We need a brushless servo motor for the leg and arm joints of our walking robots. It should be the standard hobby size and take both serial TTL commands and PWM. The robots work outdoors, in mud and puddles, and the servos we buy now fill with water or strip their gears. Plan on 10,000 a year. It runs on 8.4 V and may draw 56 W for moments. I want 45 kg·cm (4.41 N·m) at stall and at least 80 rpm unloaded. It should hold 6 kg on a 24 mm horn for as long as a pose lasts, in a 20 °C room. Joints do get jammed, so it has to survive a short stall on that horn. It must turn endlessly both ways, and know its angle within the turn as soon as it's switched on.

It drops into the frames we have: a 42 × 20.5 mm opening in 3 mm plate, with M4 screws at 48 × 10 mm round it. The output axis sits 9.75 mm from the middle of the opening, toward the lead. We have 30 mm of depth below the plate's top face and 18 mm above it. Horns are the usual 25-tooth type, 5.9 mm across, with an M3 screw. The host's socket is keyed, four ways at 2.54 mm, about 250 mm away. Keep it under 100 g, sealed to IP67, in our turquoise and black, and the colour mustn't chip off when legs knock together.

For making it, we have our own machine shop with mills, lathes and grinders, plus sheet metal and 3D printing. Outside we can call on foundries, plastics and rubber moulders, gear cutters, heat treaters, platers, die cutters, electronics assemblers and the usual catalogue suppliers.

The designer's answer:

Heights run up from the bottom face. Places along the case run from its middle, positive toward the motor end.

**1. What the joint has to carry**

- Stall torque is 4.41 N·m. On a 24 mm horn that is 4.41 / 0.024 = 184 N sideways on the spline.
- Holding 6 kg takes 6 × 9.81 × 0.024 = 1.41 N·m. I rate the servo at 1.47 N·m, a third of stall.
- The opening allows a case of about 40 × 20 mm, so width is the scarce dimension.

**2. Motor and ratio**

A 16 mm motor fits upright in a 20 mm case. Its 16.04 mm bore leaves side walls of 1.98 mm. It gives 21.7 mN·m at 8.2 A and turns at about 29,000 rpm unloaded.

I assume 73% efficiency through four meshes. Stall then needs a ratio of at least 4.41 / (0.0217 × 0.73) = 278. The speed target allows at most 29,000 / 80 = 362. I choose 312:1, which needs 19.3 mN·m at 7.3 A.

**3. Four spur stages on three axes**

- Three stages would need about 6.8:1 each. A ten-tooth pinion would then drive a 68-tooth wheel, 34 mm across at module 0.5 and 20.4 mm at module 0.3. The gear room is 16.9 mm wide.
- Four stages with a separate axis for each gear would put 3 × 8.55 + 10.55 = 36.2 mm between motor and output. With the motor and output gear at the ends, that is over 52 mm.
- So the train folds back. The first and third gears share a centre pin, and the second gear turns above the motor on the motor's axis. Motor and output are then 19.1 mm apart.

| Stage | Teeth | Module | Face |
|---|---|---|---|
| 1 | 8:49 | 0.3 | 1.0 mm |
| 2 | 13:44 | 0.3 | 1.3 mm |
| 3 | 10:47 | 0.3 | 2.6 mm |
| 4 | 10:32 | 0.5 | 4.4 mm |

The last mesh carries 4.41 N·m / 8.04 mm = 549 N, hence its coarser module and wider face. All gears are case-hardened 16MnCr5.

**4. Getting the second gear over the motor pinion**

The second gear needs a lower bearing exactly where the motor pinion stands. A 6.4 mm bridge rises from the deck over that pinion and holds a bush on top. The second wheel is a bell that turns round the bridge with 0.3 mm of radial room. The first wheel reaches the motor pinion through a window in the bridge.

The second pinion's root is only 2.55 mm across, so a 2.5 mm pin would leave no rim. It is cut on its own arbor instead, with 1.975 mm journals in two bronze bushes. The first and third pinions have room for a bore and run on a fixed 2.5 × 15 mm hardened pin. At stall the third gear presses on the pin with some 770 N over 2.5 × 7.15 mm, under 45 MPa.

Each wheel is pressed on its pinion's own teeth, turned down to a stub. The ground tips centre the wheel, the flanks carry the torque, and retaining compound fills their play.

**5. Output shaft and bearings**

Gear and shaft are one piece, since a separate gear would need a torque joint in the most loaded place. The bearing centres are 14.9 mm apart, and the horn load acts 5.9 mm above the upper one.

| Bearing | From horn | From gear mesh | Worst sum | Static rating |
|---|---|---|---|---|
| Upper, 696 | 257 N | 284 N | about 540 N | 670 N |
| Lower, 695 | 73 N | 303 N | about 375 N | 430 N |

The neck under the spline is 5.3 mm across, with the M3 thread inside it. Its shear stress at stall is 16 × 4,410 × 5.3 / (π × (5.3⁴ − 3⁴)) = 168 MPa.

**6. Angle without an end stop**

A potentiometer has a dead zone and a wearing track. I use a diametrically magnetised magnet in the shaft's lower end, over a 14-bit angle chip on its own small board. Of the magnet's 3 mm, 1.8 mm stands clear of the steel. The chip gives the angle at switch-on, firmware counts turns after that, and the motor's Hall sensors commutate it.

**7. A case that opens on both sides**

Motor and boards go in below the deck, gears above it. One deep pocket can't give access to both, so there are three parts: middle case, top cover and bottom cover.

The material is aluminium 6061-T6. At about 36 g in aluminium, the same parts in steel would weigh over 100 g. Die castings don't take coloured anodising, and paint chips. So all three are milled from bar and anodised.

Six grooves, 0.4 mm deep, add 12 × 0.4 = 4.8 mm of surface to the middle case's 19 mm height, a quarter more. Thermal paste takes the motor's heat to those walls. A silicone pad takes the MOSFETs' heat to the bottom cover.

**8. Keeping water out**

- Each case joint has a 0.7 mm tongue or spigot in a rebate. It locates the parts and squeezes a 0.7 mm O-ring to 0.58 mm, 17%. A flat gasket would need dowels as well.
- The joint passes inside the case screws, and an O-ring under each head seals its hole.
- A 6 × 1 O-ring runs on a ground, nickel-plated land above the upper bearing.
- A nitrile grommet fills the lead's notch and carries the spigot across it.

**9. Boards and lead**

The control board lies under the motor, whose pins solder straight into it. It has four layers, with the MOSFETs underneath. A four-pin header joins the sensor board as the motor slides home. The controller's firmware, still to be written, has to limit supply current to 6.7 A, 8.4 × 6.7 = 56 W, and cut the motor's current after 2 s of stall or above 70 °C. At each cut-out it also has to short the motor's phases, as a brake, once the output turns at under 47 rpm.

The 300 mm lead has four 1.2 mm wires: supply, ground, TTL and PWM. It ends in a keyed plug at 2.54 mm.

**10. Making**

- Case parts: milled, tumbled, anodised. The grooves and the hot-surface sign are cut afterwards and stay bright.
- Gears: turned, hobbed, case-hardened, ground. Wheels and motor pinion are broached too.
- Output shaft: also nickel plated. Its spline is shaped, since a hob would run into the seal land.
- Bushes: turned and reamed phosphor bronze.
- Horn washers, loose in the box and not in the model: turned from stainless bar.
- Sheet and pad: die-cut. Grommet: moulded. Boards: FR4, etched and reflowed.
- Bought: motor, bearings, pin, magnet, O-rings, screws, lead, connectors.

**11. Assembly and service**

1. Press bushes and lower bearing into the middle case. Screw in the sensor board.
2. Bond the pinion on the motor. Solder motor, socket and lead to the control board in a jig. Coat the motor with thermal paste, push the group in from below with its grommet, and fix it with four screws.
3. Press the wheels on their pinions and bond the magnet into the output shaft. Slide the first gear sideways into the window and press the centre pin through it.
4. Add the second gear, output shaft and third gear, then grease.
5. Lay in the upper joint's O-ring. Lower the top cover with its bearing, bushes and shaft seal, with a thimble over the spline.
6. Fit the bottom cover with its sheet, pad and O-ring, and tighten four M2 × 30 screws crosswise, each with its seal on it. They hold 6.9 mm into the top cover.

Those four screws open both covers. Motor, board and lead come out as one, but the upper gears must come off first to reach the motor's screws.

**12. Check against the brief**

| Target | Verdict |
|---|---|
| 4.41 N·m at stall | To be tested; 4.9 N·m at the 8.2 A ceiling if efficiency is 73% |
| 80 rpm | Met: 29,000 / 312 = 93 rpm |
| Hold 6 kg at 24 mm | Torque met: losses help to hold, so the motor needs at most 1.41 / 312 = 4.5 mN·m, and at its rated 2.4 A it gives 21.7 × 2.4 / 8.2 = 6.4. Heat to be tested; if it trips the cut-out, the motor needs a lower resistance |
| Survive a short stall | Bearings within rating in a steady stall, 540 of 670 N and 375 of 430 N; the rotor's shock as a joint jams has to be worked out; gears to be tested |
| Endless turning, angle at switch-on | Turning met: no stop, and no wire turns. The magnet turns 1:1 with the output, so one reading gives the angle; untested until the firmware exists |
| Opening and M4 screws | Case 40 × 20 mm in 42 × 20.5 mm, 4.5 mm holes at 48 × 10 mm, output axis 9.75 mm from the middle toward the lead: met. A 7 mm M4 socket head leaves 24 − 3.5 − 20 = 0.5 mm to the wall, and the screw's play in its hole can take (4.5 − 4) / 2 = 0.25 mm of that. So the fillet over the ear is only 0.2 mm; one of 0.75 mm, as under the ear, would overlap the head by 0.25 mm. The head's seating is still to be tried. The grommet stands out 5.6 mm, so the servo goes in tilted; to be tried |
| 30 mm below, 18 mm above | Met by the servo, 27 and 15.6 mm; the buyer has to say whether horn web and screw head must fit the 2.4 mm left |
| Horn and host socket | Met for horns with a bore under 3 mm deep. Deeper ones would rub on the cover, so two stainless washers come in the box, 0.5 and 1 mm thick, 5.2 mm across with a 3.2 mm hole. They go on the shaft's end, singly or together, and must be thicker than the bore's excess over 3 mm. That serves bores under 3 + 0.5 + 1 = 4.5 mm, with a horn screw longer by the washers' thickness; deeper bores don't fit. Plug keyed, four ways at 2.54 mm, lead 300 mm for 250 mm; key and wire order are still to be matched to the host's |
| 8.4 V, 56 W, TTL and PWM | Wired for; to be tested with the firmware |
| 100 g | Estimated at 77 g; to be weighed |
| IP67 | To be tested; the lead's plug isn't sealed and must sit inside the host; the blackened steel case screws would rust and must become stainless |
| Colour that can't chip | Anodised turquoise and black, knocks to be tested; grooves and hot-surface sign are bare by choice |
| 10,000 a year | Not shown; machine hours for 30,000 milled case parts are to be added up before release |

Weak spots still open:

- The third pinion's bored rim is 0.83 mm. Its root stress is estimated at 1,550 MPa at stall and 520 MPa at rated torque, so stall must stay rare and short. The number of stalls it can stand must be calculated, and the face widened if that is too few.
- Backlash should be about 0.5° at the output.
- The wall outside the joint seals is only 0.72 mm, and 0.55 mm at the rebate's mouth. Whether knocks can dent it open needs a sum.

**13. A case too hot to grip, and a limb that can drop**

Holding rated torque leaves about 4 W in the case, estimated at 68 °C in still air. That is close to the cut-out, and a hot day will trip it.

- Metal that hot burns a hand that grips it, so a hot-surface sign, 12 mm wide, is engraved in the top cover beside the output. It is 0.2 mm deep and leaves 0.8 mm of roof. The manual, not yet written, has to repeat the warning. A guard would cost cooling, and the cut-out is only 70 − 68 = 2 °C away.
- A tripped servo would let its limb fall. So at every cut-out the firmware has to short the motor's phases through the lower MOSFETs, and the motor brakes the limb. Gear losses aside, 6 kg puts 1.41 / 312 = 4.5 mN·m on the motor, which answers with 1.7 A. Through 0.5 Ω that takes 0.85 V, made at 0.85 × 3,600 = 3,060 rpm. The output then turns at about 10 rpm and the load sinks at 25 mm/s. Shorted at full speed, though, the motor would make 29,000 / 3,600 / 0.5 = 16 A, twice its ceiling, and could strip the gears. So above 0.5 × 8.2 × 3,600 / 312 = 47 rpm at the output, the firmware has to slow it within the current limit first. How fast it really sinks has to be tested. If the supply fails, nothing holds the MOSFETs on and the limb falls; it needs a brake, or a catch in the frame, and neither is in the model yet.

Release has to wait until the braking firmware is written and tested, and until there is a brake or catch for a failed supply.

design.py (build123d, millimetres) builds the pieces and their assembly, and ends with product, the parts list, where each made piece names the folder of its shop programs. Its other words: bodies: what moves as one, the first standing still; joins: how the copies of a body hold; joints: a tree, each at 0 in the pose drawn; couples: gears, screws, belts and cables; cables: drawn only; order: each copy with the way it comes from, and how far; show: about six seconds of the product at work; yearly: how many are made in a year; spec: the ratings, loads, sizes and flows of such a product; drives: what moves each axis; tools: tool points with their payload. Part 1 of 2:

FILE: design.py
"""Standard-size brushless TTL servo, 8.4 V, 45 kg cm: aluminium case, four steel spur stages, magnetic angle sensor."""

from math import acos, copysign, cos, pi, radians, sin, tan

from build123d import *


# The case pieces share one frame: x along the case, y across, z up the output axis from the bottom face.

# ---- Case, outside
LENGTH, WIDTH = 40, 20
CORNER_CUT, CORNER_R = 2, 4  # chamfered at the motor end, round at the lead end
LOWER_JOINT, UPPER_JOINT, COVER_TOP = 6.5, 25.5, 36.7
BEVEL = 1.8
HOOD_R, HOOD_CHAMFER = 2.2, 0.3
SIGN_X, SIGN_R, SIGN_LINE, SIGN_DEPTH = 8, 7, 0.5, 0.2  # the hot-surface sign, engraved with a pointed cutter after anodising, so that it stays bright
SIGN_BAR, SIGN_WAVE, SIGN_SWING, SIGN_PITCH = 6, 3, 0.3, 1.5
BOSSES, BOSS_CHAMFER = [(16.4, 38.4), (12, 39.6)], 0.55  # over the upper bearing and over the shaft seal: diameter, top
GROOVES, GROOVE_PITCH, GROOVE_W, GROOVE_DEPTH, GROOVE_CORNER_R = 6, 2.6, 1, 0.4, 1.5
GROOVE_Z = [(LOWER_JOINT + UPPER_JOINT - GROOVE_W) / 2 + (k - (GROOVES - 1) / 2) * GROOVE_PITCH for k in range(GROOVES)]

# ---- Ears: the standard servo mounting, four holes at 48 x 10. The frame's opening is 42 x 20.5, which lets the grommet through.
EAR_SPAN, EAR_Z, EAR_T, EAR_R = 54.4, 27, 2, 1.6
EAR_BLEND = {1: 0.2, -1: 0.75}  # over the ears, where it must clear the head of an M4 screw, and under them
MOUNT_X, MOUNT_Y, MOUNT_D, MOUNT_SLOT = 48, 10, 4.5, 3
THROAT_R, MOUTH_R, EAR_CHAMFER = 1.5, 0.5, 0.25
CHAMFER_FROM = {"under": 21, "over": 23.2}  # the ears' edge break stops short of the case walls

# ---- Case screws, M2 x 30
SCREW_X, SCREW_Y, SCREW_D, SCREW_L, SCREW_HOLE = 35, 15, 2, 30, 2.2
RECESS_W, RECESS_DEPTH = 4.4, 2.4
KNURLS, KNURL_DEPTH = 24, 0.1
SCREW_SEAL_CORD, SCREW_SEAL_SEAT, SCREW_SEAL_DEPTH = 0.5, 3.2, 0.4
SCREW_THREAD, SCREW_DRILLED = 7.6, 8.6
SCREWS = [(a * SCREW_X / 2, b * SCREW_Y / 2) for a in (-1, 1) for b in (-1, 1)]

# ---- Lead-ins: a seat opens at 30 degrees, and a shaft's end is chamfered at 45
LEAD_IN, LEAD_IN_ANGLE, EDGE_BREAK = 0.3, 30, 0.15
FLARE = LEAD_IN * tan(radians(LEAD_IN_ANGLE))

# ---- Gear train, 312:1: module, pinion teeth, wheel teeth, face width
STAGES = {1: (0.3, 8, 49, 1), 2: (0.3, 13, 44, 1.3), 3: (0.3, 10, 47, 2.6), 4: (0.5, 10, 32, 4.4)}
PRESSURE_ANGLE = 20
SHIFTS = {1: (0.55, -0.55), 2: (0.6, -0.6), 3: (0.5, -0.5), 4: (0.45, -0.35)}  # pinion, wheel
TIP_RELIEF = {1: (0.13, 0), 2: (0.06, 0), 3: (0.08, 0), 4: (0.1, 0.05)}  # off the diameter, so that each tip keeps a land
THINNING = {1: 0.02, 2: 0.015, 3: 0.01, 4: 0.01}  # of each tooth; with the play on the pin and in the bushes, 0.5 degrees of backlash at the output
CENTRES = {k: m * ((a + b) / 2 + sum(SHIFTS[k])) for k, (m, a, b, _) in STAGES.items()}
RATIOS = {k: b / a for k, (_, a, b, _) in STAGES.items()}
OUTPUT_X = -9.75
CENTRE_X = OUTPUT_X + CENTRES[4]
MOTOR_X = CENTRE_X + CENTRES[1]
WHEEL_Z = {1: 22.55, 2: 23.75, 3: 29.95, 4: 25.3}  # underside of each stage's wheel
PINION_Z = {1: (22.4, 23.6), 2: (22.55, 25.15), 3: (26.35, 32.55), 4: (25.3, 32.55)}  # both ends of each pinion's teeth
BELL_D, BELL_ROOM, BELL_HUB = 8.8, 7, 1.6

# Each wheel is pressed on its pinion's teeth, which are turned down to a stub: diameter, from, to
STUB = {2: (4.3, WHEEL_Z[1], WHEEL_Z[1] + STAGES[1][3]), 3: (3.3, PINION_Z[3][0], PINION_Z[3][0] + BELL_HUB), 4: (5.3, WHEEL_Z[3], PINION_Z[4][1])}
STUB_PILOT, STUB_PRESS = {2: 3.7, 3: 2.75, 4: 4.4}, 0.02  # the ground tips of the stub centre the wheel and grip it; the flanks carry the torque
STUB_FLANK_PLAY = 0.015  # at each flank, since these are hardened and not ground

# The first and third gears turn on a hardened pin, which is pressed into the deck's bush and steadied by the cover's.
# The second pinion is too slender for a bore: it is cut on its own arbor, which turns in two bushes
PIN_D, PIN_L, PIN_PRESS, GEAR_PLAY, BUSH_PLAY = 2.5, 15, 0.02, 0.03, 0.015
ARBOR_D, ARBOR_ENDS, ARBOR_FILLET, ARBOR_PLAY = 2, (24.3, 34.6), 0.2, 0.025
THRUST_D, THRUST_L = {3: 2.5, 4: 4}, 0.1
BUSH_PRESS, BUSH_PROUD = 0.03, 0.2  # each is pressed in on a mandrel; the plays allow for its bore springing in afterwards
BUSHES = {"deck": (PIN_D - PIN_PRESS, 3.8, 2), "cover": (PIN_D + BUSH_PLAY, 3.8, 3), "idler": (ARBOR_D, 3.3, 2)}  # bore, seat, length

# ---- Case, inside
DECK_UNDER, DECK_TOP, ROOM_R = 20.1, 22.3, 8
BRIDGE_D, BRIDGE_TOP, PINION_ROOM_D, WINDOW_R, WINDOW_H = 6.4, 26, 4.2, 7.7, 1.5
GEAR_ROOM_R, CEILING = 8.45, 32.9
CHANNEL_FROM, CHANNEL_W, CHANNEL_TOP = 0, 5, 35.7  # a channel round the rib that carries the bushes
BAY_R, BAY_END, BAY_CORNER_R, BAY_TOP, CHIP_ROOM_D, CHIP_ROOM_TOP = 8.1, -2, 3.3, 13.5, 12.2, 17.3
POST_D, POSTS = 3.4, [(0.2, -5), (0.2, 5)]
FLOOR = 0.8
TONGUE_W, TONGUE_H, TONGUE_PLAY = 0.8, 0.7, 0.03  # at each joint a tongue enters a rebate and locates the case; its end squeezes the O-ring
TONGUE_R = GEAR_ROOM_R + TONGUE_W
REBATE_R, REBATE_DEPTH = TONGUE_R + TONGUE_PLAY, TONGUE_H + 0.1
SEAL_CORD, SEAL_ROOM, SEAL_GROOVE_W = 0.7, 0.58, 0.8  # the groove lies in the rebate's floor, against its wall; 17% of squeeze
SEAL_R, SEAL_GROOVE_DEPTH = REBATE_R - SEAL_GROOVE_W / 2, TONGUE_H + SEAL_ROOM
SPIGOT_FACE = LOWER_JOINT - TONGUE_H
SMALL_D, SMALL_L, SMALL_HOLE, SMALL_THREAD, SMALL_DRILLED = 1.6, 4, 1.8, 3.8, 4.4  # M1.6 screws of motor and boards
DECK_BUSHES = [("deck", CENTRE_X, DECK_TOP), ("idler", MOTOR_X, BRIDGE_TOP)]
COVER_BUSHES = [("cover", CENTRE_X, CEILING), ("idler", MOTOR_X, CEILING)]

# ---- Output shaft, bearings and seal
UPPER_BEARING, LOWER_BEARING = (6, 15, 5), (5, 13, 4)  # 696 and 695: bore, outside, width
UPPER_BEARING_Z, LOWER_BEARING_Z = CEILING - 0.2, DECK_TOP - LOWER_BEARING[2]
UPPER_BEARING_TOP = UPPER_BEARING_Z + UPPER_BEARING[2]
BEARING_PRESS, JOURNAL_PLAY, END_FLOAT, LOWER_SHOULDER_HOLE = 0.01, 0.006, 0.1, 11.4
RING_RELIEF_D, RING_RELIEF = 10, 0.15  # the cover bears on the outer ring only
SHAFT_SEAL_CORD, GLAND_D, GLAND_L, SHAFT_HOLE = 1, 7.65, 1.4, 6.2
GLAND_LEAD_IN, GLAND_ANGLE, GLAND_EDGE_R = 0.55, 20, 0.2  # after ISO 3601-2; the mouth is wider than the free O-ring
GLAND_FLARE = GLAND_LEAD_IN * tan(radians(GLAND_ANGLE))
SHAFT_SEAL_HUG = 0.15  # the gland closes the O-ring 6 x 1 on to the shaft, and squeezes it by 16%
SEAL_LAND_D, SEAL_LAND_FROM, SEAL_LAND_TO = 5.96, UPPER_BEARING_TOP + 0.1, UPPER_BEARING_TOP + GLAND_L  # 5.98 with its nickel, so that the bearing slides over it
SHAFT_FOOT, SHAFT_TIP, LOWER_COLLAR_D, UPPER_COLLAR_D, COLLAR_R = 18, 42.6, 5.8, 6.5, 0.5
UNDERCUT_D, UNDERCUT_L, UNDERCUT_ANGLE = LOWER_COLLAR_D, 1, 30  # over the gear, it keeps the collar's fillet clear of the third wheel's teeth
UNDERCUT_TOP = WHEEL_Z[4] + STAGES[4][3] + UNDERCUT_L
UNDERCUT_RUN_OUT = UNDERCUT_TOP + (UPPER_COLLAR_D - UNDERCUT_D) / 2 / tan(radians(UNDERCUT_ANGLE))
GEAR_CHAMFER = 0.4  # on the gear's lower edge, which passes over the first pinion's teeth
SPLINE_TEETH, SPLINE_D, SPLINE_ROOT, SPLINE_L = 25, 5.9, 5.4, 3  # the 25T servo spline, with M3 for the horn's screw
SPLINE_GAP_R = 0.36  # the gaps are round, as the generating cutter leaves them; the horn's vees bear on the outer flanks
SPLINE_CHAMFER, SPLINE_NECK_D = 0.3, 5.3  # the cutter ends in a neck, whose far side leads the O-ring on to the seal land
HORN_SCREW, HORN_THREAD, HORN_DRILLED, HORN_ARM = 3, 6, 7, 24
MAGNET_D, MAGNET_L, MAGNET_SEAT, MAGNET_DEPTH = 3, 3, 3.1, 1.2  # most of it stands clear of the steel, 1 mm over the angle chip

# ---- Motor
MOTOR_D, MOTOR_L, MOTOR_PLAY, CAP_D, CAP_L, NOSE_D, NOSE_L = 16, 16.8, 0.04, 15, 3.2, 4, 1
MOTOR_SHAFT, MOTOR_SHAFT_END, MOTOR_FLAT, MOTOR_THREAD = 1.5, 1, 0.4, 2.8  # the flat is measured from the axis
BOND_GAP = 0.02  # for retaining compound in the motor pinion, whose rim is too thin to press on
MOTOR_SCREWS, MOTOR_SCREW_SEAT, MOTOR_SCREW_SUNK = [(MOTOR_X, -5.3), (MOTOR_X, 5.3)], 3.6, 0.5
PHASE_PIN, HALL_PIN, MOTOR_PIN_L = 0.8, 0.45, 1.6
PHASE_PINS = [(11.3, y) for y in (-3.2, 0, 3.2)]
HALL_PINS = [(MOTOR_X + k * 1.27, 5.9) for k in range(-2, 3)]

# ---- Boards
BOARD_T, BOARD_R, BOARD_GAP, SHEET_T, SHEET_HOLE = 0.8, 7.6, 0.2, 0.125, 4
BOARD_TOP = DECK_UNDER - MOTOR_L - BOARD_GAP
PAD_T, PAD_FROM, PAD_GAP, PAD_CORNER_R = 1, 7.2, 0.2, 0.5  # the MOSFETs press the thermal pad down to 0.7
PHASE_HOLE, HALL_HOLE, LEAD_HOLE, LINK_HOLE = 1, 0.65, 1, 0.65
LEAD_PADS = [(-12.7, (k - 1.5) * 2.1) for k in range(4)]
SENSOR_SCREWS = [(-4.2, -5), (-4.2, 5)]
SENSOR_PLAY = 0.15

# A header under the sensor board enters a socket on the control board as the motor slides home: four pins at 1.27
LINK_AT, LINK_PITCH, LINK_NETS = (-9.4, -5), 1.27, ["GND", "SCL", "SDA", "+3V3"]
LINK_PADS = [(LINK_AT[0] + (k - 1.5) * LINK_PITCH, LINK_AT[1]) for k in range(4)]
SOCKET, PLUG = (5.5, 1.8, 4.4), (5.1, 2.1, 4.9)
LINK_PIN, LINK_PIN_L, LINK_TAIL, LINK_GRIP = 0.4, 3.2, 1.4, 0.02

# ---- Lead and grommet
WIRE_D, WIRE_Z = 1.2, 8.1
WIRE_WEB = 0.4  # the bond between two wires of the flat lead
GROMMET_L, GROMMET_ROOT, GROMMET_TIP, GROMMET_R = 5.6, (7.2, 3.8), (6.6, 3.2), 1
NOTCH_W, NOTCH_H, SQUEEZE_W, SQUEEZE_H = 6.4, 3.1, 0.3, 0.35  # the notch squeezes the rubber round the lead by 16%
FLANGE_W, FLANGE_H, FLANGE_END = 8.4, 4, -16.3
LEAD_PLUG, LEAD_PITCH = (14, 2.6, 10.4), 2.54  # four ways at 0.1 inch
COIL_AT, COIL_OUTER, COIL_INNER, COIL_TURNS = (-64, -11.5), 21, 12.5, 2.25

MIN_Z = (Align.CENTER, Align.CENTER, Align.MIN)
MAX_Z = (Align.CENTER, Align.CENTER, Align.MAX)


def level(z):
    return Plane.XY.offset(z)


def polar(r, angle):
    return r * cos(angle), r * sin(angle)


# ---- Sketches that several pieces share
def case_outline():
    with BuildSketch() as plan:
        Rectangle(LENGTH, WIDTH)
        chamfer(plan.vertices().group_by(Axis.X)[-1], CORNER_CUT)
        fillet(plan.vertices().group_by(Axis.X)[0], CORNER_R)
    return plan.sketch


def groove_outline():
    """The floor of a cooling groove, which runs round the chamfered corners in arcs."""
    with BuildSketch() as plan:
        add(case_outline())
        offset(amount=-GROOVE_DEPTH, kind=Kind.INTERSECTION)
        fillet([v for v in plan.vertices() if v.X > 0], GROOVE_CORNER_R)
    return plan.sketch


def oval(r):
    """A round-ended outline, about the output axis and its twin at the motor end."""
    with BuildSketch() as plan:
        SlotCenterToCenter(-2 * OUTPUT_X, 2 * r)
    return plan.sketch


def bay_outline(inset=0):
    """The room beside the motor: round about the output axis, and square toward the motor."""
    r, end = BAY_R - inset, BAY_END - inset
    with BuildSketch() as plan:
        with BuildLine():
            Polyline((OUTPUT_X, -r), (end, -r), (end, r), (OUTPUT_X, r))
            ThreePointArc((OUTPUT_X, r), (OUTPUT_X - r, 0), (OUTPUT_X, -r))
        make_face()
        fillet(plan.vertices().group_by(Axis.X)[-1], BAY_CORNER_R - inset)
    return plan.sketch


def recess_outline(x, y):
    """The recess for the screw head at x, y runs out diagonally."""
    with BuildSketch() as plan:
        SlotCenterPoint((x + copysign(1.5, x), y + copysign(1.5, y)), (x, y), RECESS_W)
    return plan.sketch


def channel_outline():
    r = GEAR_ROOM_R - CHANNEL_W / 2
    with BuildSketch() as plan:
        with BuildLine() as middle:
            Line((CHANNEL_FROM, -r), (-OUTPUT_X, -r))
            ThreePointArc((-OUTPUT_X, -r), (r - OUTPUT_X, 0), (-OUTPUT_X, r))
            Line((-OUTPUT_X, r), (CHANNEL_FROM, r))
        SlotArc(middle.wire(), CHANNEL_W)
    return plan.sketch


def ear_outline():
    with BuildSketch() as plan:
        RectangleRounded(EAR_SPAN, WIDTH, EAR_R)
        with GridLocations(MOUNT_X, MOUNT_Y, 2, 2):
            Circle(MOUNT_D / 2, mode=Mode.SUBTRACT)
        with GridLocations(EAR_SPAN, MOUNT_Y, 2, 2):
            Rectangle(EAR_SPAN - MOUNT_X, MOUNT_SLOT, mode=Mode.SUBTRACT)
        on_slot = lambda v: abs(abs(abs(v.Y) - MOUNT_Y / 2) - MOUNT_SLOT / 2) < 0.01
        fillet([v for v in plan.vertices() if on_slot(v) and abs(v.X) < EAR_SPAN / 2 - 0.01], THROAT_R)
        fillet([v for v in plan.vertices() if on_slot(v) and abs(v.X) > EAR_SPAN / 2 - 0.01], MOUTH_R)
    return plan.sketch


def floor_outline(x, keep):
    """What lies under the control board, to one side of x."""
    with BuildSketch() as plan:
        add(oval(BOARD_R))
        split(bisect_by=Plane.YZ.offset(x), keep=keep)
        fillet([v for v in plan.vertices() if abs(v.X - x) < 0.01], PAD_CORNER_R)
    return plan.sketch


def lead_section():
    """Four wires, bonded side by side."""
    with BuildSketch() as plan:
        Rectangle(3 * WIRE_D, WIRE_WEB)
        with GridLocations(WIRE_D, 0, 4, 1):
            Circle(WIRE_D / 2)
    return plan.sketch


def tip_d(stage, wheel):
    module, *teeth, _ = STAGES[stage]
    return module * (teeth[wheel] + 2 + 2 * SHIFTS[stage][wheel]) - TIP_RELIEF[stage][wheel]


def half_tooth(r, stage, teeth, shift):
    """Half the angle that an involute tooth takes up at radius r."""
    module, a = STAGES[stage][0], radians(PRESSURE_ANGLE)
    b = acos(min(1, module * teeth / 2 * cos(a) / r))
    return (pi / 2 + 2 * shift * tan(a) - THINNING[stage] / module) / teeth + tan(a) - a - tan(b) + b


def toothed(stage, teeth, shift, tip):
    """An involute outline, with a tooth on +x."""
    module = STAGES[stage][0]
    root, top = module * (teeth / 2 - 1.25 + shift), tip / 2
    foot = max(root, module * teeth / 2 * cos(radians(PRESSURE_ANGLE)))
    flank = [(r, half_tooth(r, stage, teeth, shift)) for r in (foot + (top - foot) * f for f in (0, 0.15, 0.4, 0.7, 1))]
    pitch, heel, edges = 2 * pi / teeth, flank[0][1], []
    for at in (k * pitch for k in range(teeth)):
        for side in (-1, 1):
            edges.append(Edge.make_spline([Vector(polar(r, at + side * half)) for r, half in flank]))
            if foot > root:
                edges.append(Edge.make_line(polar(root, at + side * heel), polar(foot, at + side * heel)))
        edges.append(Edge.make_three_point_arc(*(polar(top, at + side * flank[-1][1]) for side in (-1, 0, 1))))
        edges.append(Edge.make_three_point_arc(*(polar(root, at + turn) for turn in (heel, pitch / 2, pitch - heel))))
    return Face(Wire(edges))


def stage_outline(stage, wheel):
    return toothed(stage, STAGES[stage][1 + wheel], SHIFTS[stage][wheel], tip_d(stage, wheel))


def stub_socket(stage):
    """Corners of the broached hole that takes the stub teeth of that stage's pinion."""
    teeth = STAGES[stage][1]
    inner, outer = STUB_PILOT[stage] / 2, (STUB[stage][0] - STUB_PRESS) / 2
    flank = [(r, half_tooth(r, stage, teeth, SHIFTS[stage][0]) + STUB_FLANK_PLAY / r) for r in (inner, (2 * inner + outer) / 3, (inner + 2 * outer) / 3, outer)]
    floor = [(outer, side * flank[-1][1] / 2) for side in (-1, 0, 1)]
    corners = [(r, -half) for r, half in flank] + floor + [(r, half) for r, half in reversed(flank)]
    return [polar(r, 2 * pi * k / teeth + half) for k in range(teeth) for r, half in corners]


def turned(profile):
    """The half section (radius, z) of a round piece, ready to revolve."""
    return Face(Wire.make_polygon([(r, 0, z) for r, z in profile]))


def blind_hole(d, depth, core):
    """A tapped hole from z = 0 up: the thread, then the tap drill and its point."""
    thread, drilled = depth
    return turned([(0, 0), (d / 2, 0), (d / 2, thread), (core / 2, thread), (core / 2, drilled), (0, drilled + 0.18 * core)])


def seat(d, mouth, floor):
    """The room of a round seat and its lead-in, between two heights."""
    with BuildPart() as room:
        revolve(turned([(0, mouth), (d / 2 + FLARE, mouth), (d / 2, mouth + copysign(LEAD_IN, floor - mouth)), (d / 2, floor), (0, floor)]), Axis.Z)
    return room.part


def bush_seat(kind):
    """Diameter and depth."""
    _, d, length = BUSHES[kind]
    return d, length - BUSH_PROUD


def rebate(z):
    """The room of a rebate, with its lead-in and its seal groove, under the joint face at z."""
    lip, ledge, floor = REBATE_R - SEAL_GROOVE_W, z - REBATE_DEPTH, z - SEAL_GROOVE_DEPTH
    with BuildPart() as room:
        with BuildSketch(Plane.YZ.offset(OUTPUT_X)) as section:
            Polygon((0, z), (0, ledge), (lip, ledge), (lip, floor), (REBATE_R, floor), (REBATE_R, z - LEAD_IN), (REBATE_R + FLARE, z), align=None)
        extrude(amount=-2 * OUTPUT_X)
        revolve(section.sketch, Axis((OUTPUT_X, 0, 0), (0, 0, 1)), 180)
        add(room.part.rotate(Axis.Z, 180))
    return room.part


def gland():
    """The room of the shaft seal, above the bearing's shoulder: the relief for the inner ring, the lead-in with its rounded edges, and the bore."""
    r, cone_end = GLAND_D / 2, RING_RELIEF + GLAND_LEAD_IN
    with BuildPart() as room:
        with BuildSketch(Plane.XZ) as section:
            Polygon((0, 0), (RING_RELIEF_D / 2, 0), (RING_RELIEF_D / 2, RING_RELIEF), (r + GLAND_FLARE, RING_RELIEF), (r, cone_end), (r, GLAND_L), (0, GLAND_L), align=None)
            fillet([v for v in section.vertices() if 0 < v.X < RING_RELIEF_D / 2 - 0.01 and v.Y < GLAND_L - 0.01], GLAND_EDGE_R)
        revolve(axis=Axis.Z)
    return room.part


# ---- The case
def make_bottom_cover():
    with BuildPart() as cover:
        extrude(case_outline(), LOWER_JOINT)
        chamfer(cover.edges().group_by(Axis.Z)[0], BEVEL)
        for x, y in SCREWS:
            extrude(recess_outline(x, y), RECESS_DEPTH, dir=(0, 0, 1), mode=Mode.SUBTRACT)
        with Locations(*[(x, y, RECESS_DEPTH) for x, y in SCREWS]):
            Cylinder(SCREW_HOLE / 2, LOWER_JOINT, align=MIN_Z, mode=Mode.SUBTRACT)
            Cylinder(SCREW_SEAL_SEAT / 2, SCREW_SEAL_DEPTH, align=MIN_Z, mode=Mode.SUBTRACT)
        extrude(level(FLOOR) * oval(ROOM_R), LOWER_JOINT, mode=Mode.SUBTRACT)
        add(rebate(LOWER_JOINT), mode=Mode.SUBTRACT)
    return cover.part


def make_middle_case():
    with BuildPart() as case:
        extrude(level(LOWER_JOINT) * case_outline(), UPPER_JOINT - LOWER_JOINT)
        for z in GROOVE_Z:
            extrude(level(z) * (case_outline() - groove_outline()), GROOVE_W, mode=Mode.SUBTRACT)
        with Locations(*SCREWS):
            Cylinder(SCREW_HOLE / 2, UPPER_JOINT, align=MIN_Z, mode=Mode.SUBTRACT)

        # Gear side: the deck, the bridge over the motor pinion, and the seats
        extrude(level(DECK_TOP) * oval(ROOM_R), UPPER_JOINT - DECK_TOP, mode=Mode.SUBTRACT)
        add(rebate(UPPER_JOINT), mode=Mode.SUBTRACT)
        with Locations((MOTOR_X, 0, DECK_TOP)):
            Cylinder(BRIDGE_D / 2, BRIDGE_TOP - DECK_TOP, align=MIN_Z)
        with Locations((CENTRE_X, 0, DECK_TOP)):
            Cylinder(WINDOW_R, WINDOW_H, align=MIN_Z, mode=Mode.SUBTRACT)
        for kind, x, z in DECK_BUSHES:
            d, depth = bush_seat(kind)
            add(Pos(x, 0) * seat(d, z, z - depth), mode=Mode.SUBTRACT)
        with Locations((OUTPUT_X, 0)):
            add(seat(LOWER_BEARING[1] - BEARING_PRESS, DECK_TOP, LOWER_BEARING_Z), mode=Mode.SUBTRACT)
            Cylinder(LOWER_SHOULDER_HOLE / 2, DECK_TOP, align=MIN_Z, mode=Mode.SUBTRACT)
        with Locations(*[(x, y, DECK_TOP) for x, y in MOTOR_SCREWS]):
            Cylinder(SMALL_HOLE / 2, DECK_TOP - DECK_UNDER, align=MAX_Z, mode=Mode.SUBTRACT)
            Cylinder(MOTOR_SCREW_SEAT / 2, MOTOR_SCREW_SUNK, align=MAX_Z, mode=Mode.SUBTRACT)

        # Motor side: the spigot, the board's posts, the motor's bore, the bay and the lead's notch
        extrude(level(LOWER_JOINT) * oval(TONGUE_R), -TONGUE_H)
        with Locations(*[(x, y, BOARD_TOP) for x, y in POSTS]):
            Cylinder(POST_D / 2, LOWER_JOINT - BOARD_TOP, align=MIN_Z)
        with Locations((MOTOR_X, 0)):
            add(seat(MOTOR_D + MOTOR_PLAY, SPIGOT_FACE, DECK_UNDER), mode=Mode.SUBTRACT)
            Cylinder(PINION_ROOM_D / 2, DECK_TOP + WINDOW_H, align=MIN_Z, mode=Mode.SUBTRACT)
        extrude(bay_outline(), BAY_TOP, dir=(0, 0, 1), mode=Mode.SUBTRACT)
        with Locations((OUTPUT_X, 0)):
            Cylinder(CHIP_ROOM_D / 2, CHIP_ROOM_TOP, align=MIN_Z, mode=Mode.SUBTRACT)
        with Locations((-LENGTH / 2, 0)):
            Box(LENGTH / 4, NOTCH_W, LOWER_JOINT + NOTCH_H, align=MIN_Z, mode=Mode.SUBTRACT)
        tapped = revolve(blind_hole(SMALL_D, (SMALL_THREAD, SMALL_DRILLED), 1.25), Axis.Z, mode=Mode.PRIVATE)
        with Locations(*[(x, y, BOARD_TOP) for x, y in POSTS], *[(x, y, BAY_TOP) for x, y in SENSOR_SCREWS]):
            add(tapped, mode=Mode.SUBTRACT)
    return case.part


def make_ears():
    with BuildPart() as ears:
        extrude(level(EAR_Z) * ear_outline(), EAR_T)
        rims = ears.edges().group_by(Axis.Z)
        chamfer(rims[0] + rims[-1], EAR_CHAMFER)
        for side, z in (("under", EAR_Z), ("over", EAR_Z + EAR_T / 2)):
            with BuildSketch(level(z)):
                add(ear_outline())
                Rectangle(2 * CHAMFER_FROM[side], WIDTH, mode=Mode.INTERSECT)
            extrude(amount=EAR_T / 2)
    return ears.part


def hood_outline():
    with BuildSketch() as plan:
        Rectangle(LENGTH, WIDTH)
        fillet(plan.vertices().group_by(Axis.X)[-1], HOOD_R)
        fillet(plan.vertices().group_by(Axis.X)[0], CORNER_R)
    return plan.sketch


def ear_blend(outline, z, way):
    """The fillet between the ears' face at z and the wall that stands on it, upward (way 1) or downward (way -1)."""
    with BuildPart() as blend:
        extrude(level(z) * outline, 2 * EAR_BLEND[way], dir=(0, 0, way))
        with Locations((0, 0, z - way * EAR_T / 4)):
            Box(EAR_SPAN, 2 * WIDTH, EAR_T / 2)
        at_wall = blend.edges().filter_by_position(Axis.Z, z - 0.01, z + 0.01).filter_by(lambda e: abs(e.center().X) < MOUNT_X / 2 and abs(e.center().Y) < WIDTH - 1)
        fillet(at_wall, EAR_BLEND[way])
        with Locations((0, 0, z)):
            Box(2 * CHAMFER_FROM["under"], WIDTH, 2 * EAR_T, mode=Mode.INTERSECT)
    return blend.part


def hot_sign():
    """A triangle, and in it three waves of heat over a bar; its top points to the motor end."""
    wave = [(SIGN_WAVE * k / 8, SIGN_SWING * sin(pi * k / 4)) for k in range(9)]
    near = [(x, y - SIGN_LINE / 2) for x, y in wave]
    far = [(x, y + SIGN_LINE / 2) for x, y in reversed(wave)]
    with BuildSketch() as plan:
        with Locations((SIGN_X, 0)):
            Polygon(*[polar(SIGN_R, 2 * pi * k / 3) for k in range(3)], align=None)
            Polygon(*[polar(SIGN_R - 2 * SIGN_LINE, 2 * pi * k / 3) for k in range(3)], align=None, mode=Mode.SUBTRACT)
        with Locations((SIGN_X - 2, 0)):
            Rectangle(SIGN_LINE, SIGN_BAR)
        with Locations(*[(SIGN_X - 1.2, k * SIGN_PITCH) for k in (-1, 0, 1)]):
            Polygon(*near, *far, align=None)
    return plan.sketch


def make_top_cover():
    with BuildPart() as cover:
        extrude(level(EAR_Z + EAR_T) * hood_outline(), COVER_TOP - EAR_Z - EAR_T)
        chamfer(cover.edges().group_by(Axis.Z)[-1], HOOD_CHAMFER)
        for d, top in BOSSES:
            with Locations((OUTPUT_X, 0, COVER_TOP)):
                Cylinder(d / 2, top - COVER_TOP, align=MIN_Z)
            chamfer(cover.edges().group_by(Axis.Z)[-1], BOSS_CHAMFER)
        add(make_ears())
        add(ear_blend(hood_outline(), EAR_Z + EAR_T, 1))
        add(ear_blend(case_outline(), EAR_Z, -1))
        extrude(level(UPPER_JOINT) * case_outline(), EAR_Z - UPPER_JOINT)
        extrude(level(UPPER_JOINT) * oval(TONGUE_R), -TONGUE_H)

        # The hot-surface sign, beside the output
        extrude(level(COVER_TOP - SIGN_DEPTH) * hot_sign(), 2 * SIGN_DEPTH, dir=(0, 0, 1), mode=Mode.SUBTRACT)

        # The gear room, and the seats of bushes, bearing and shaft seal
        extrude(oval(GEAR_ROOM_R), CEILING, mode=Mode.SUBTRACT)
        extrude(channel_outline(), CHANNEL_TOP, dir=(0, 0, 1), mode=Mode.SUBTRACT)
        for kind, x, z in COVER_BUSHES:
            d, depth = bush_seat(kind)
            add(Pos(x, 0) * seat(d, z, z + depth), mode=Mode.SUBTRACT)
        add(Pos(OUTPUT_X, 0) * seat(UPPER_BEARING[1] - BEARING_PRESS, CEILING, UPPER_BEARING_TOP), mode=Mode.SUBTRACT)
        with Locations((OUTPUT_X, 0, UPPER_BEARING_TOP)):
            add(gland(), mode=Mode.SUBTRACT)
            Cylinder(SHAFT_HOLE / 2, SHAFT_TIP - UPPER_BEARING_TOP, align=MIN_Z, mode=Mode.SUBTRACT)
        tapped = revolve(blind_hole(SCREW_D, (SCREW_THREAD, SCREW_DRILLED), 1.6), Axis.Z, mode=Mode.PRIVATE)
        with Locations(*[(x, y, UPPER_JOINT) for x, y in SCREWS]):
            add(tapped, mode=Mode.SUBTRACT)
    return cover.part


# ---- The gear train. Each piece is built about its own axis, at its height in the case.
def stub_ends(stage):
    """The stub's free end, which leads into the wheel, and its shoulder."""
    _, low, high = STUB[stage]
    return (high, low) if high == PINION_Z[stage][1] else (low, high)


def pinion_teeth(stage):
    start, end = PINION_Z[stage]
    with BuildPart() as teeth:
        extrude(level(start) * stage_outline(stage, False), end - start, dir=(0, 0, 1))
        if stage in STUB:
            (free, shoulder), r, outside = stub_ends(stage), STUB[stage][0] / 2, tip_d(stage, False)
            revolve(turned([(r - FLARE, free), (r, free + copysign(LEAD_IN, shoulder - free)), (r, shoulder), (outside, shoulder), (outside, free)]), Axis.Z, mode=Mode.SUBTRACT)
    return teeth.part


def make_motor_pinion():
    with BuildPart() as pinion:
        add(pinion_teeth(1))
        with BuildSketch():
            Circle((MOTOR_SHAFT_END + BOND_GAP) / 2)
            split(bisect_by=Plane.YZ.offset(MOTOR_FLAT + BOND_GAP / 2), keep=Keep.BOTTOM)
        extrude(amount=PINION_Z[1][1], mode=Mode.SUBTRACT)
    return pinion.part


def thrust_faces(stage):
    """Both ends of a pinion, with the collars that keep its teeth off its neighbours."""
    (low, high), collar = PINION_Z[stage], THRUST_L * (stage in THRUST_D)
    return low - collar, high + collar


def make_pin_pinion(stage):
    """A pinion that turns on the centre pin; its bore is chamfered at both ends."""
    (low, high), r = thrust_faces(stage), (PIN_D + GEAR_PLAY) / 2
    with BuildPart() as pinion:
        add(pinion_teeth(stage))
        if stage in THRUST_D:
            with Locations((0, 0, low)):
                Cylinder(THRUST_D[stage] / 2, high - low, align=MIN_Z)
        revolve(turned([(0, low), (r + EDGE_BREAK, low), (r, low + EDGE_BREAK), (r, high - EDGE_BREAK), (r + EDGE_BREAK, high), (0, high)]), Axis.Z, mode=Mode.SUBTRACT)
    return pinion.part


def make_arbor_pinion(stage):
    (foot, head), (low, high), r = ARBOR_ENDS, thrust_faces(stage), (ARBOR_D - ARBOR_PLAY) / 2
    with BuildPart() as pinion:
        with Locations((0, 0, foot)):
            Cylinder(r, head - foot, align=MIN_Z)
        chamfer(pinion.edges().filter_by(GeomType.CIRCLE), LEAD_IN)
        with Locations((0, 0, low)):
            Cylinder(THRUST_D[stage] / 2, high - low, align=MIN_Z)
        for z in (low, high):
            fillet(pinion.edges().filter_by_position(Axis.Z, z - 0.01, z + 0.01).sort_by(SortBy.RADIUS)[0], ARBOR_FILLET)
        add(pinion_teeth(stage))
    return pinion.part


def make_wheel(stage):
    """The wheel of that stage, which sits on the next stage's pinion. Wheel 2 is a bell that turns over the bridge."""
    z, face, (_, roof, top) = WHEEL_Z[stage], STAGES[stage][3], STUB[stage + 1]
    with BuildPart() as wheel:
        extrude(level(z) * stage_outline(stage, True), face, dir=(0, 0, 1))
        if stage == 2:
            with Locations((0, 0, z)):
                Cylinder(BELL_D / 2, top - z, align=MIN_Z)
                Cylinder(BELL_ROOM / 2, roof - z, align=MIN_Z, mode=Mode.SUBTRACT)
        with BuildSketch(level(z)):
            Polygon(*stub_socket(stage + 1), align=None)
        extrude(amount=top - z, mode=Mode.SUBTRACT)
    return wheel.part


def shaft_profile():
    lower, upper, land = (LOWER_BEARING[0] - JOURNAL_PLAY) / 2, (UPPER_BEARING[0] - JOURNAL_PLAY) / 2, SEAL_LAND_D / 2
    shoulder, neck = UPPER_BEARING_Z - END_FLOAT, SHAFT_TIP - SPLINE_L
    return [(0, SHAFT_FOOT), (lower - LEAD_IN, SHAFT_FOOT), (lower, SHAFT_FOOT + LEAD_IN), (lower, DECK_TOP), (LOWER_COLLAR_D / 2, DECK_TOP),
            (UNDERCUT_D / 2, UNDERCUT_TOP), (UPPER_COLLAR_D / 2, UNDERCUT_RUN_OUT), (UPPER_COLLAR_D / 2, shoulder), (upper, shoulder),
            (upper, SEAL_LAND_FROM - LEAD_IN), (land, SEAL_LAND_FROM), (land, SEAL_LAND_TO), (SPLINE_NECK_D / 2, neck), (SPLINE_D / 2, neck + SPLINE_CHAMFER),
            (SPLINE_D / 2, SHAFT_TIP - SPLINE_CHAMFER), (SPLINE_NECK_D / 2, SHAFT_TIP), (0, SHAFT_TIP)]


def make_output_shaft():
    with BuildPart() as shaft:
        revolve(turned(shaft_profile()), Axis.Z)
        with BuildSketch(level(SHAFT_TIP)):
            with PolarLocations(SPLINE_ROOT / 2 + SPLINE_GAP_R, SPLINE_TEETH):
                Circle(SPLINE_GAP_R)
        extrude(amount=-SPLINE_L, mode=Mode.SUBTRACT)
        extrude(level(WHEEL_Z[4]) * stage_outline(4, True), STAGES[4][3], dir=(0, 0, 1))
        at_gear = shaft.edges().filter_by(GeomType.CIRCLE).filter_by_position(Axis.Z, WHEEL_Z[4] - 0.01, WHEEL_Z[4] + STAGES[4][3] + 0.01)
        fillet(at_gear.filter_by(lambda e: e.is_closed), COLLAR_R)
        tip = tip_d(4, True) / 2
        revolve(turned([(tip - GEAR_CHAMFER, WHEEL_Z[4]), (tip + GEAR_CHAMFER, WHEEL_Z[4]), (tip + GEAR_CHAMFER, WHEEL_Z[4] + 2 * GEAR_CHAMFER)]), Axis.Z, mode=Mode.SUBTRACT)
        add(seat(MAGNET_SEAT, SHAFT_FOOT, SHAFT_FOOT + MAGNET_DEPTH), mode=Mode.SUBTRACT)
        tapped = revolve(blind_hole(HORN_SCREW, (HORN_THREAD, HORN_DRILLED), 2.5), Axis.Z, mode=Mode.PRIVATE)
        with Locations(Location((0, 0, SHAFT_TIP), (180, 0, 0))):
            add(tapped, mode=Mode.SUBTRACT)
    return shaft.part


def make_bush(kind):
    """The tapered end, at z = 0, goes into the seat; the other end leads the pin or arbor in, and takes the gear's thrust."""
    bore, d, length = BUSHES[kind]
    r = (d + BUSH_PRESS) / 2
    with BuildPart() as bush:
        revolve(turned([(0, 0), (r - FLARE / 2, 0), (r, LEAD_IN), (r, length), (0, length)]), Axis.Z)
        add(seat(bore, length, 0), mode=Mode.SUBTRACT)
    return bush.part


# ---- Boards, sheet, thermal pad and grommet
def drilled_board(outline, holes):
    with BuildPart() as board:
        extrude(outline, BOARD_T, dir=(0, 0, 1))
        for d, places in holes:
            with Locations(*places):
                Cylinder(d / 2, BOARD_T, align=MIN_Z, mode=Mode.SUBTRACT)
    return board.part


def make_control_board():
    return drilled_board(oval(BOARD_R), [(SMALL_HOLE, POSTS), (PHASE_HOLE, PHASE_PINS), (HALL_HOLE, HALL_PINS), (LEAD_HOLE, LEAD_PADS), (LINK_HOLE, LINK_PADS)])


def make_sensor_board():
    return drilled_board(bay_outline(SENSOR_PLAY), [(SMALL_HOLE, SENSOR_SCREWS), (LINK_HOLE, LINK_PADS)])


def make_insulating_sheet():
    """Two holes make room for the heads of the board's screws."""
    with BuildPart() as sheet:
        extrude(floor_outline(PAD_FROM - PAD_GAP, Keep.BOTTOM), SHEET_T, dir=(0, 0, 1))
        with Locations(*POSTS):
            Cylinder(SHEET_HOLE / 2, SHEET_T, align=MIN_Z, mode=Mode.SUBTRACT)
    return sheet.part


def make_thermal_pad():
    """It lies under the bridge of MOSFETs, and leads their heat into the bottom cover."""
    with BuildPart() as pad:
        extrude(floor_outline(PAD_FROM, Keep.TOP), PAD_T, dir=(0, 0, 1))
    return pad.part


def make_grommet():
    """A tapered sleeve outside, a neck that is chamfered to enter the notch and carries the spigot on, and a flange inside."""
    with BuildPart() as grommet:
        for x, size in ((-LENGTH / 2, GROMMET_ROOT), (-LENGTH / 2 - GROMMET_L, GROMMET_TIP)):
            with BuildSketch(Plane.YZ.offset(x)):
                with Locations((0, WIRE_Z)):
                    RectangleRounded(*size, GROMMET_R)
        loft()
        with BuildSketch(Plane.YZ.offset(-LENGTH / 2)) as neck:
            with Locations((0, LOWER_JOINT)):
                Rectangle(NOTCH_W + SQUEEZE_W, NOTCH_H + SQUEEZE_H, align=(Align.CENTER, Align.MIN))
            chamfer(neck.vertices().group_by(Axis.Y)[-1], LEAD_IN)
        extrude(amount=FLANGE_END + LENGTH / 2)
        with BuildSketch(level(LOWER_JOINT)):
            with Locations((FLANGE_END, 0)):
                Rectangle(BAY_R, NOTCH_W + SQUEEZE_W, align=(Align.MAX, Align.CENTER))
            add(oval(TONGUE_R), mode=Mode.INTERSECT)
        extrude(amount=-TONGUE_H)
        with BuildSketch(level(LOWER_JOINT)):
            with Locations((FLANGE_END, 0)):
                Rectangle(BAY_R, FLANGE_W, align=(Align.MAX, Align.CENTER))
            add(oval(BAY_R), mode=Mode.INTERSECT)
        extrude(amount=FLANGE_H)
        with BuildSketch(Plane.YZ.offset(FLANGE_END)):
            with Locations((0, WIRE_Z)):
                add(lead_section())
        extrude(amount=-LENGTH / 2, mode=Mode.SUBTRACT)
    return grommet.part


# ---- Bought parts
def make_motor():
    """Can, terminal cap and solder pins, about the motor's axis; the face that bears on the deck is z = 0."""
    with BuildPart() as motor:
        Cylinder(MOTOR_D / 2, MOTOR_L - CAP_L, align=MAX_Z)
        chamfer(motor.edges().sort_by(Axis.Z)[-1], 0.4)
        Cylinder(CAP_D / 2, MOTOR_L, align=MAX_Z)
        Cylinder(NOSE_D / 2, NOSE_L, align=MIN_Z)
        for d, pins in ((PHASE_PIN, PHASE_PINS), (HALL_PIN, HALL_PINS)):
            with Locations(*[(x - MOTOR_X, y, -MOTOR_L) for x, y in pins]):
                Cylinder(d / 2, MOTOR_PIN_L, align=MAX_Z)
        with Locations(*[(0, y) for _, y in MOTOR_SCREWS]):
            Cylinder(SMALL_D / 2, MOTOR_THREAD, align=MAX_Z, mode=Mode.SUBTRACT)
        with Locations((0, 0, NOSE_L)):
            Cylinder(MOTOR_SHAFT / 2 + 0.02, MOTOR_L - 1, align=MAX_Z, mode=Mode.SUBTRACT)
        with Locations((0, 0, -3.2)):
            Cylinder(3.7, 10.4, align=MAX_Z, mode=Mode.SUBTRACT)
    return motor.part


def make_rotor():
    """The shaft is stepped down for the pinion, which stops on the step."""
    step, end = (z - DECK_UNDER for z in PINION_Z[1])
    with BuildPart() as rotor:
        with Locations((0, 0, step)):
            Cylinder(MOTOR_SHAFT / 2, MOTOR_L, align=MAX_Z)
            Cylinder(MOTOR_SHAFT_END / 2, end - step, align=MIN_Z)
        chamfer(rotor.edges().sort_by(Axis.Z)[-1], LEAD_IN, FLARE)
        with Locations((MOTOR_FLAT, 0, step)):
            Box(MOTOR_SHAFT, MOTOR_SHAFT, MOTOR_L, align=(Align.MIN, Align.CENTER, Align.MIN), mode=Mode.SUBTRACT)
        with Locations((0, 0, -3.25)):
            Cylinder(3.5, 10.3, align=MAX_Z)
    return rotor.part


def make_ring(inside, outside, width):
    with BuildPart() as ring:
        Cylinder(outside / 2, width, align=MIN_Z)
        Cylinder(inside / 2, width, align=MIN_Z, mode=Mode.SUBTRACT)
    return ring.part


def make_bearing(bore, outside, width):
    """The inner ring, and the outer ring with balls and shields."""
    race = bore + 0.32 * (outside - bore)
    return make_ring(bore, race, width), make_ring(race + 0.06, outside, width)


def make_o_ring(bore, cord):
    with BuildPart() as ring:
        Torus((bore + cord) / 2, cord / 2)
    return ring.part


def make_case_seal():
    """An O-ring 29 x 0.7, as it lies in its oval groove."""
    path = oval(SEAL_R).wire()
    with BuildPart() as seal:
        with BuildSketch(Plane(path @ 0, z_dir=path % 0)):
            Circle(SEAL_CORD / 2)
        sweep(path=path)
    return seal.part


def make_case_screw():
    with BuildPart() as screw:
        Cylinder(1.9, 2, align=MIN_Z)
        chamfer(screw.edges().sort_by(Axis.Z)[-1], 0.2)
        with BuildSketch(level(0.3)):
            with PolarLocations(1.9, KNURLS):
                RegularPolygon(KNURL_DEPTH, 4)
        extrude(amount=2, mode=Mode.SUBTRACT)
        Cylinder(SCREW_D / 2, SCREW_L, align=MAX_Z)
        chamfer(screw.edges().sort_by(Axis.Z)[0], 0.24)
        with BuildSketch(level(2)):
            RegularPolygon(0.75, 6, major_radius=False)
        extrude(amount=-1.1, mode=Mode.SUBTRACT)
    return screw.part


def make_small_screw():
    with BuildPart() as screw:
        Cylinder(1.6, 1.3, align=MIN_Z)
        fillet(screw.edges().sort_by(Axis.Z)[-1], 0.7)
        Cylinder(SMALL_D / 2, SMALL_L, align=MAX_Z)
        chamfer(screw.edges().sort_by(Axis.Z)[0], 0.19)
        with BuildSketch(level(1.3)):
            Rectangle(1.6, 0.35)
            Rectangle(0.35, 1.6)
        extrude(amount=-0.75, mode=Mode.SUBTRACT)
    return screw.part


def make_centre_pin():
    with BuildPart() as pin:
        Cylinder(PIN_D / 2, PIN_L, align=MIN_Z)
        chamfer(pin.edges().filter_by(GeomType.CIRCLE), LEAD_IN)
    return pin.part


def make_magnet():
    with BuildPart() as magnet:
        Cylinder(MAGNET_D / 2, MAGNET_L, align=MIN_Z)
        chamfer(magnet.edges().filter_by(GeomType.CIRCLE), EDGE_BREAK)
    return magnet.part


def make_socket():
    """It stands on z = 0. Each way has a funnel, and contacts that grip the pin."""
    way = LINK_PIN - LINK_GRIP
    with BuildPart() as socket:
        Box(*SOCKET, align=MIN_Z)
        with GridLocations(LINK_PITCH, 0, len(LINK_NETS), 1):
            Box(LINK_PIN, LINK_PIN, LINK_TAIL, align=MAX_Z)
            with Locations((0, 0, SOCKET[2])):
                Box(way, way, LINK_PIN_L, align=MAX_Z, mode=Mode.SUBTRACT)
                Cone(way / 2, LINK_PITCH / 2 - 0.05, 0.4, align=MAX_Z, mode=Mode.SUBTRACT)
    return socket.part


def make_link_plug():
    """It hangs under z = 0."""
    with BuildPart() as plug:
        Box(*PLUG, align=MAX_Z)
        with GridLocations(LINK_PITCH, 0, len(LINK_NETS), 1):
            Box(LINK_PIN, LINK_PIN, LINK_TAIL, align=MIN_Z)
            Box(LINK_PIN, LINK_PIN, PLUG[2] + LINK_PIN_L, align=MAX_Z)
    return plug.part


def make_lead_plug():
    """It stands on its edge; the wires enter at x = 0, and a rib keys it."""
    length, thick, wide = LEAD_PLUG
    with BuildPart() as plug:
        Box(length, thick, wide, align=(Align.MIN, Align.CENTER, Align.MIN))
        with Locations((length / 2, thick / 2, wide - 0.5)):
            Box(length, 1.4, 1)
        for z in (wide / 2 + (k - 1.5) * LEAD_PITCH for k in range(4)):
            with Locations((length, 0, z)):
                Box(12, 0.9, 0.9, mode=Mode.SUBTRACT)
            with Locations((length * 0.6, -thick / 2, z)):
                Box(1.6, 1, 1.6, mode=Mode.SUBTRACT)
    return plug.part


# ---- Places
LYING = Location((0, 0, WIDTH / 2), (-90, 0, 0))
AXIS = [0, 1, 0]


def at(x=0, y=0, z=0, turn=0, flip=False):
    return LYING * Location((x, y, z), (180 * flip, 0, turn))


def point(x, y, z):
    return [x, z, WIDTH / 2 - y]


def seated(kind, x, face):
    """The place of a bush, or its pin, on the floor of the seat."""
    overhead, depth = face == CEILING, bush_seat(kind)[1]
    return at(x, 0, face + depth if overhead else face - depth, flip=overhead)


def meshed(stage, wheel_turn, toward):
    """The turn at which a pinion's gap meets its wheel's tooth; the pinion lies at the angle `toward` from the wheel."""
    _, small, large, _ = STAGES[stage]
    return (toward + 180 - (180 - large * (toward - wheel_turn)) / small) % (360 / small)

TURN_3 = meshed(4, 0, 0)
TURN_2 = meshed(3, TURN_3, 0)
TURN_1 = meshed(2, TURN_2, 180)
TURN_MOTOR = meshed(1, TURN_1, 0)
LEAD_PLUG_AT = (COIL_AT[0] - 5, COIL_AT[1] - 7.5)

if __name__ == "__main__":
    upper_inner, upper_outer = make_bearing(*UPPER_BEARING)
    lower_inner, lower_outer = make_bearing(*LOWER_BEARING)
    idler_bush, case_seal = make_bush("idler"), make_case_seal()
    case_screw, small_screw, screw_seal = make_case_screw(), make_small_screw(), make_o_ring(SCREW_D, SCREW_SEAL_CORD)
    small_screws = [*[at(x, y, DECK_TOP - MOTOR_SCREW_SUNK) for x, y in MOTOR_SCREWS], *[at(x, y, BAY_TOP - BOARD_T, flip=True) for x, y in SENSOR_SCREWS],
                    *[at(x, y, BOARD_TOP - BOARD_T, flip=True) for x, y in POSTS]]
    assembly = Compound(children=[
        at() * make_middle_case(),  # Middle case-1
        at() * make_top_cover(),  # Top cover-1
        at() * make_bottom_cover(),  # Bottom cover-1
        *[at(x, y, RECESS_DEPTH, flip=True) * case_screw for x, y in SCREWS],  # Case screw
        *[at(x, y, RECESS_DEPTH + SCREW_SEAL_DEPTH / 2) * screw_seal for x, y in SCREWS],  # Screw seal
        *[at(z=z - TONGUE_H - SEAL_ROOM / 2) * case_seal for z in (LOWER_JOINT, UPPER_JOINT)],  # Case seal
        at(OUTPUT_X, 0, UPPER_BEARING_TOP + GLAND_L - SHAFT_SEAL_CORD / 2) * make_o_ring(SEAL_LAND_D - SHAFT_SEAL_HUG, SHAFT_SEAL_CORD),  # Shaft seal-1
        at(OUTPUT_X) * make_output_shaft(),  # Output shaft-1
        at(OUTPUT_X, 0, SHAFT_FOOT + MAGNET_DEPTH - MAGNET_L) * make_magnet(),  # Sensor magnet-1
        at(OUTPUT_X, 0, UPPER_BEARING_Z) * upper_inner,  # Upper bearing inner-1
        at(OUTPUT_X, 0, UPPER_BEARING_Z) * upper_outer,  # Upper bearing outer-1
        at(OUTPUT_X, 0, LOWER_BEARING_Z) * lower_inner,  # Lower bearing inner-1
        at(OUTPUT_X, 0, LOWER_BEARING_Z) * lower_outer,  # Lower bearing outer-1
        at(CENTRE_X, turn=TURN_3) * make_pin_pinion(4),  # Third pinion-1
        at(CENTRE_X, turn=TURN_3) * make_wheel(3),  # Third wheel-1
        at(MOTOR_X, turn=TURN_2) * make_arbor_pinion(3),  # Second pinion-1
        at(MOTOR_X, turn=TURN_2) * make_wheel(2),  # Second wheel-1
        at(CENTRE_X, turn=TURN_1) * make_pin_pinion(2),  # First pinion-1
        at(CENTRE_X, turn=TURN_1) * make_wheel(1),  # First wheel-1
        at(MOTOR_X, turn=TURN_MOTOR) * make_motor_pinion(),  # Motor pinion-1
        seated(*DECK_BUSHES[0]) * make_centre_pin(),  # Centre pin-1
        seated(*DECK_BUSHES[0]) * make_bush("deck"),  # Deck bush-1
        seated(*COVER_BUSHES[0]) * make_bush("cover"),  # Cover bush-1
        *[seated(*bushes[1]) * idler_bush for bushes in (DECK_BUSHES, COVER_BUSHES)],  # Idler bush
        at(MOTOR_X, 0, DECK_UNDER) * make_motor(),  # Motor stator-1
        at(MOTOR_X, 0, DECK_UNDER, turn=TURN_MOTOR) * make_rotor(),  # Motor rotor-1
        *[place * small_screw for place in small_screws],  # Small screw
        at(z=BAY_TOP - BOARD_T) * make_sensor_board(),  # Sensor board-1
        at(z=BOARD_TOP - BOARD_T) * make_control_board(),  # Control board-1
        at(*LINK_AT, BOARD_TOP) * make_socket(),  # Sensor socket-1
        at(*LINK_AT, BAY_TOP - BOARD_T) * make_link_plug(),  # Sensor plug-1
        at(z=FLOOR) * make_insulating_sheet(),  # Insulating sheet-1
        at(z=FLOOR) * make_thermal_pad(),  # Thermal pad-1
        at() * make_grommet(),  # Grommet-1
        Location(LEAD_PLUG_AT) * make_lead_plug(),  # Lead plug-1
    ])


def lead_wire(k):
    """Wire k, counted from the top: from its pad, through the grommet, round the coil and into the plug."""
    x, y = LEAD_PADS[k]
    across, bend = (k - 1.5) * WIRE_D, 3.5 * WIRE_D
    lying = (3.5 - k) * WIRE_D
    route = [(point(x, y, BOARD_TOP - BOARD_T), AXIS), (point(x, y, WIRE_Z - bend), AXIS), (point(x - bend, across, WIRE_Z), [-1, 0, 0]),
             (point(-LENGTH / 2 - GROMMET_L, across, WIRE_Z), [-1, 0, 0]), (point(-42, across, WIRE_Z + 0.7), [-1, 0.05, 0])]
    quarters = round(4 * COIL_TURNS)
    for q in range(quarters + 1):
        dx, dy = polar(1, pi / 2 * (q + 1))
        r = COIL_OUTER + (COIL_INNER - COIL_OUTER) * q / quarters
        route.append(([COIL_AT[0] + r * dx, COIL_AT[1] + r * dy, lying + 5 * (q == 0)], [round(-dy), round(dx), 0]))
    route.append(([*LEAD_PLUG_AT, LEAD_PLUG[2] / 2 + (1.5 - k) * LEAD_PITCH], [1, 0, 0]))
    return [["case", *step] for step in route]


def made(folder, material, finish, **more):
    return {"folder": folder, "material": material, "finish": finish, **more}


def thread(d, pitch, start, end):
    return {"male": False, "d": d, "pitch": pitch, "from": list(start), "to": list(end)}


def hinge(name, x, z):
    return {"name": name, "type": "hinge", "on": "case", "moves": name, "at": point(x, 0, z), "axis": AXIS}


def put(*copies, way=1, travel=20):
    """A step from the gear side (way 1) or from the motor side (way -1)."""
    return {"put": list(copies), "from": [0, way, 0], "travel": travel}


def copies(name, *numbers):
    return [f"{name}-{n}" for n in numbers]


ALLOY, GEAR_STEEL, BRONZE, NBR = "aluminium 6061-T6", "case-hardening steel 16MnCr5", "phosphor bronze", "rubber NBR"
MOTOR = "brushless DC motor 16 x 16.8, four poles, slotted, 8.4 V 2.4 A rated, 3600 rpm/V, 0.5 ohm, 21.7 mNm at 8.2 A, with Hall sensors"
UPPER, LOWER = "ball bearing 696ZZ 6x15x5, static rating 670 N", "ball bearing 695ZZ 5x13x4, static rating 430 N"

product = {
    "name": "Brushless TTL servo, 8.4 V, 45 kg cm",
    "yearly": 10000,  # an estimate; die castings would not take the case's coloured anodising, so it is milled from bar
    "pieces": {
        "Middle case": made("middle_case", ALLOY, "#2cc4dc anodised aluminium", inside="aluminium"),  # only the grooves are bare; the rooms are anodised
        "Top cover": made("top_cover", ALLOY, "#1e1e20 anodised aluminium"),
        "Bottom cover": made("bottom_cover", ALLOY, "#1e1e20 anodised aluminium"),
        "Output shaft": made("output_shaft", GEAR_STEEL, "nickel steel"),
        "Motor pinion": made("motor_pinion", GEAR_STEEL, "steel"),
        "First wheel": made("first_wheel", GEAR_STEEL, "steel"),
        "First pinion": made("first_pinion", GEAR_STEEL, "steel"),
        "Second wheel": made("second_wheel", GEAR_STEEL, "steel"),
        "Second pinion": made("second_pinion", GEAR_STEEL, "steel"),
        "Third wheel": made("third_wheel", GEAR_STEEL, "steel"),
        "Third pinion": made("third_pinion", GEAR_STEEL, "steel"),
        "Deck bush": made("deck_bush", BRONZE, "bronze"),
        "Cover bush": made("cover_bush", BRONZE, "bronze"),
        "Idler bush": made("idler_bush", BRONZE, "bronze"),
        "Control board": made("control_board", "FR4", "green plastic"),
        "Sensor board": made("sensor_board", "FR4", "green plastic"),
        "Insulating sheet": made("insulating_sheet", "PET", "white plastic"),
        "Thermal pad": made("thermal_pad", "silicone", "grey rubber"),  # a ceramic-filled grade of 3 W/mK, tacky on one face
        "Grommet": made("grommet", NBR, "black rubber"),
        "Motor stator": {"bought": MOTOR, "finish": "steel", "grams": 13, "threads": [thread(SMALL_D, 0.35, (0, y, 0), (0, y, -MOTOR_THREAD)) for _, y in MOTOR_SCREWS]},
        "Motor rotor": {"bought": MOTOR, "finish": "steel", "grams": 3},
        "Upper bearing inner": {"bought": UPPER, "finish": "steel", "grams": 1.2},
        "Upper bearing outer": {"bought": UPPER, "finish": "steel", "grams": 2.7},
        "Lower bearing inner": {"bought": LOWER, "finish": "steel", "grams": 0.7},
        "Lower bearing outer": {"bought": LOWER, "finish": "steel", "grams": 1.6},
        "Centre pin": {"bought": "dowel pin 2.5x15, 100Cr6, hardened to 60 HRC and ground", "material": "bearing steel 100Cr6", "finish": "steel", "grams": 0.57},
        "Sensor magnet": {"bought": "encoder magnet 3x3, NdFeB N35H, diametrically magnetised", "material": "neodymium", "finish": "chrome", "grams": 0.16},
        "Case screw": {"bought": "ISO4762 M2x30", "finish": "blackened steel"},  # all ten screws go in with thread locker, these to 0.2 N m
        "Small screw": {"bought": "ISO7045 M1.6x4"},
        "Case seal": {"bought": "O-ring 29x0.7 NBR", "material": NBR, "finish": "black rubber"},
        "Shaft seal": {"bought": "ORING 6x1", "material": NBR},
        "Screw seal": {"bought": "ORING 2x0.5", "material": NBR},
        "Sensor socket": {"bought": "board-to-board socket 1x4, 1.27 mm, 4.4 high, 1 A", "material": "PA6", "finish": "black plastic", "grams": 0.1},
        "Sensor plug": {"bought": "board-to-board stacking header 1x4, 1.27 mm, 4.9 high, 1 A", "material": "PA6", "finish": "black plastic", "grams": 0.1},
        "Lead plug": {"bought": "keyed DC power plug with signal contacts, 4 ways at 2.54 mm, 8.4 V, 3 A, 7 A peak", "material": "PA6", "finish": "black plastic", "grams": 0.7},
    },
    "bodies": {
        "case": ["Middle case-1"],
        "output": ["Output shaft-1", "Sensor magnet-1", "Upper bearing inner-1", "Lower bearing inner-1"],
        "third gear": ["Third pinion-1", "Third wheel-1"],
        "second gear": ["Second pinion-1", "Second wheel-1"],
        "first gear": ["First pinion-1", "First wheel-1"],
        "rotor": ["Motor rotor-1", "Motor pinion-1"],
    },
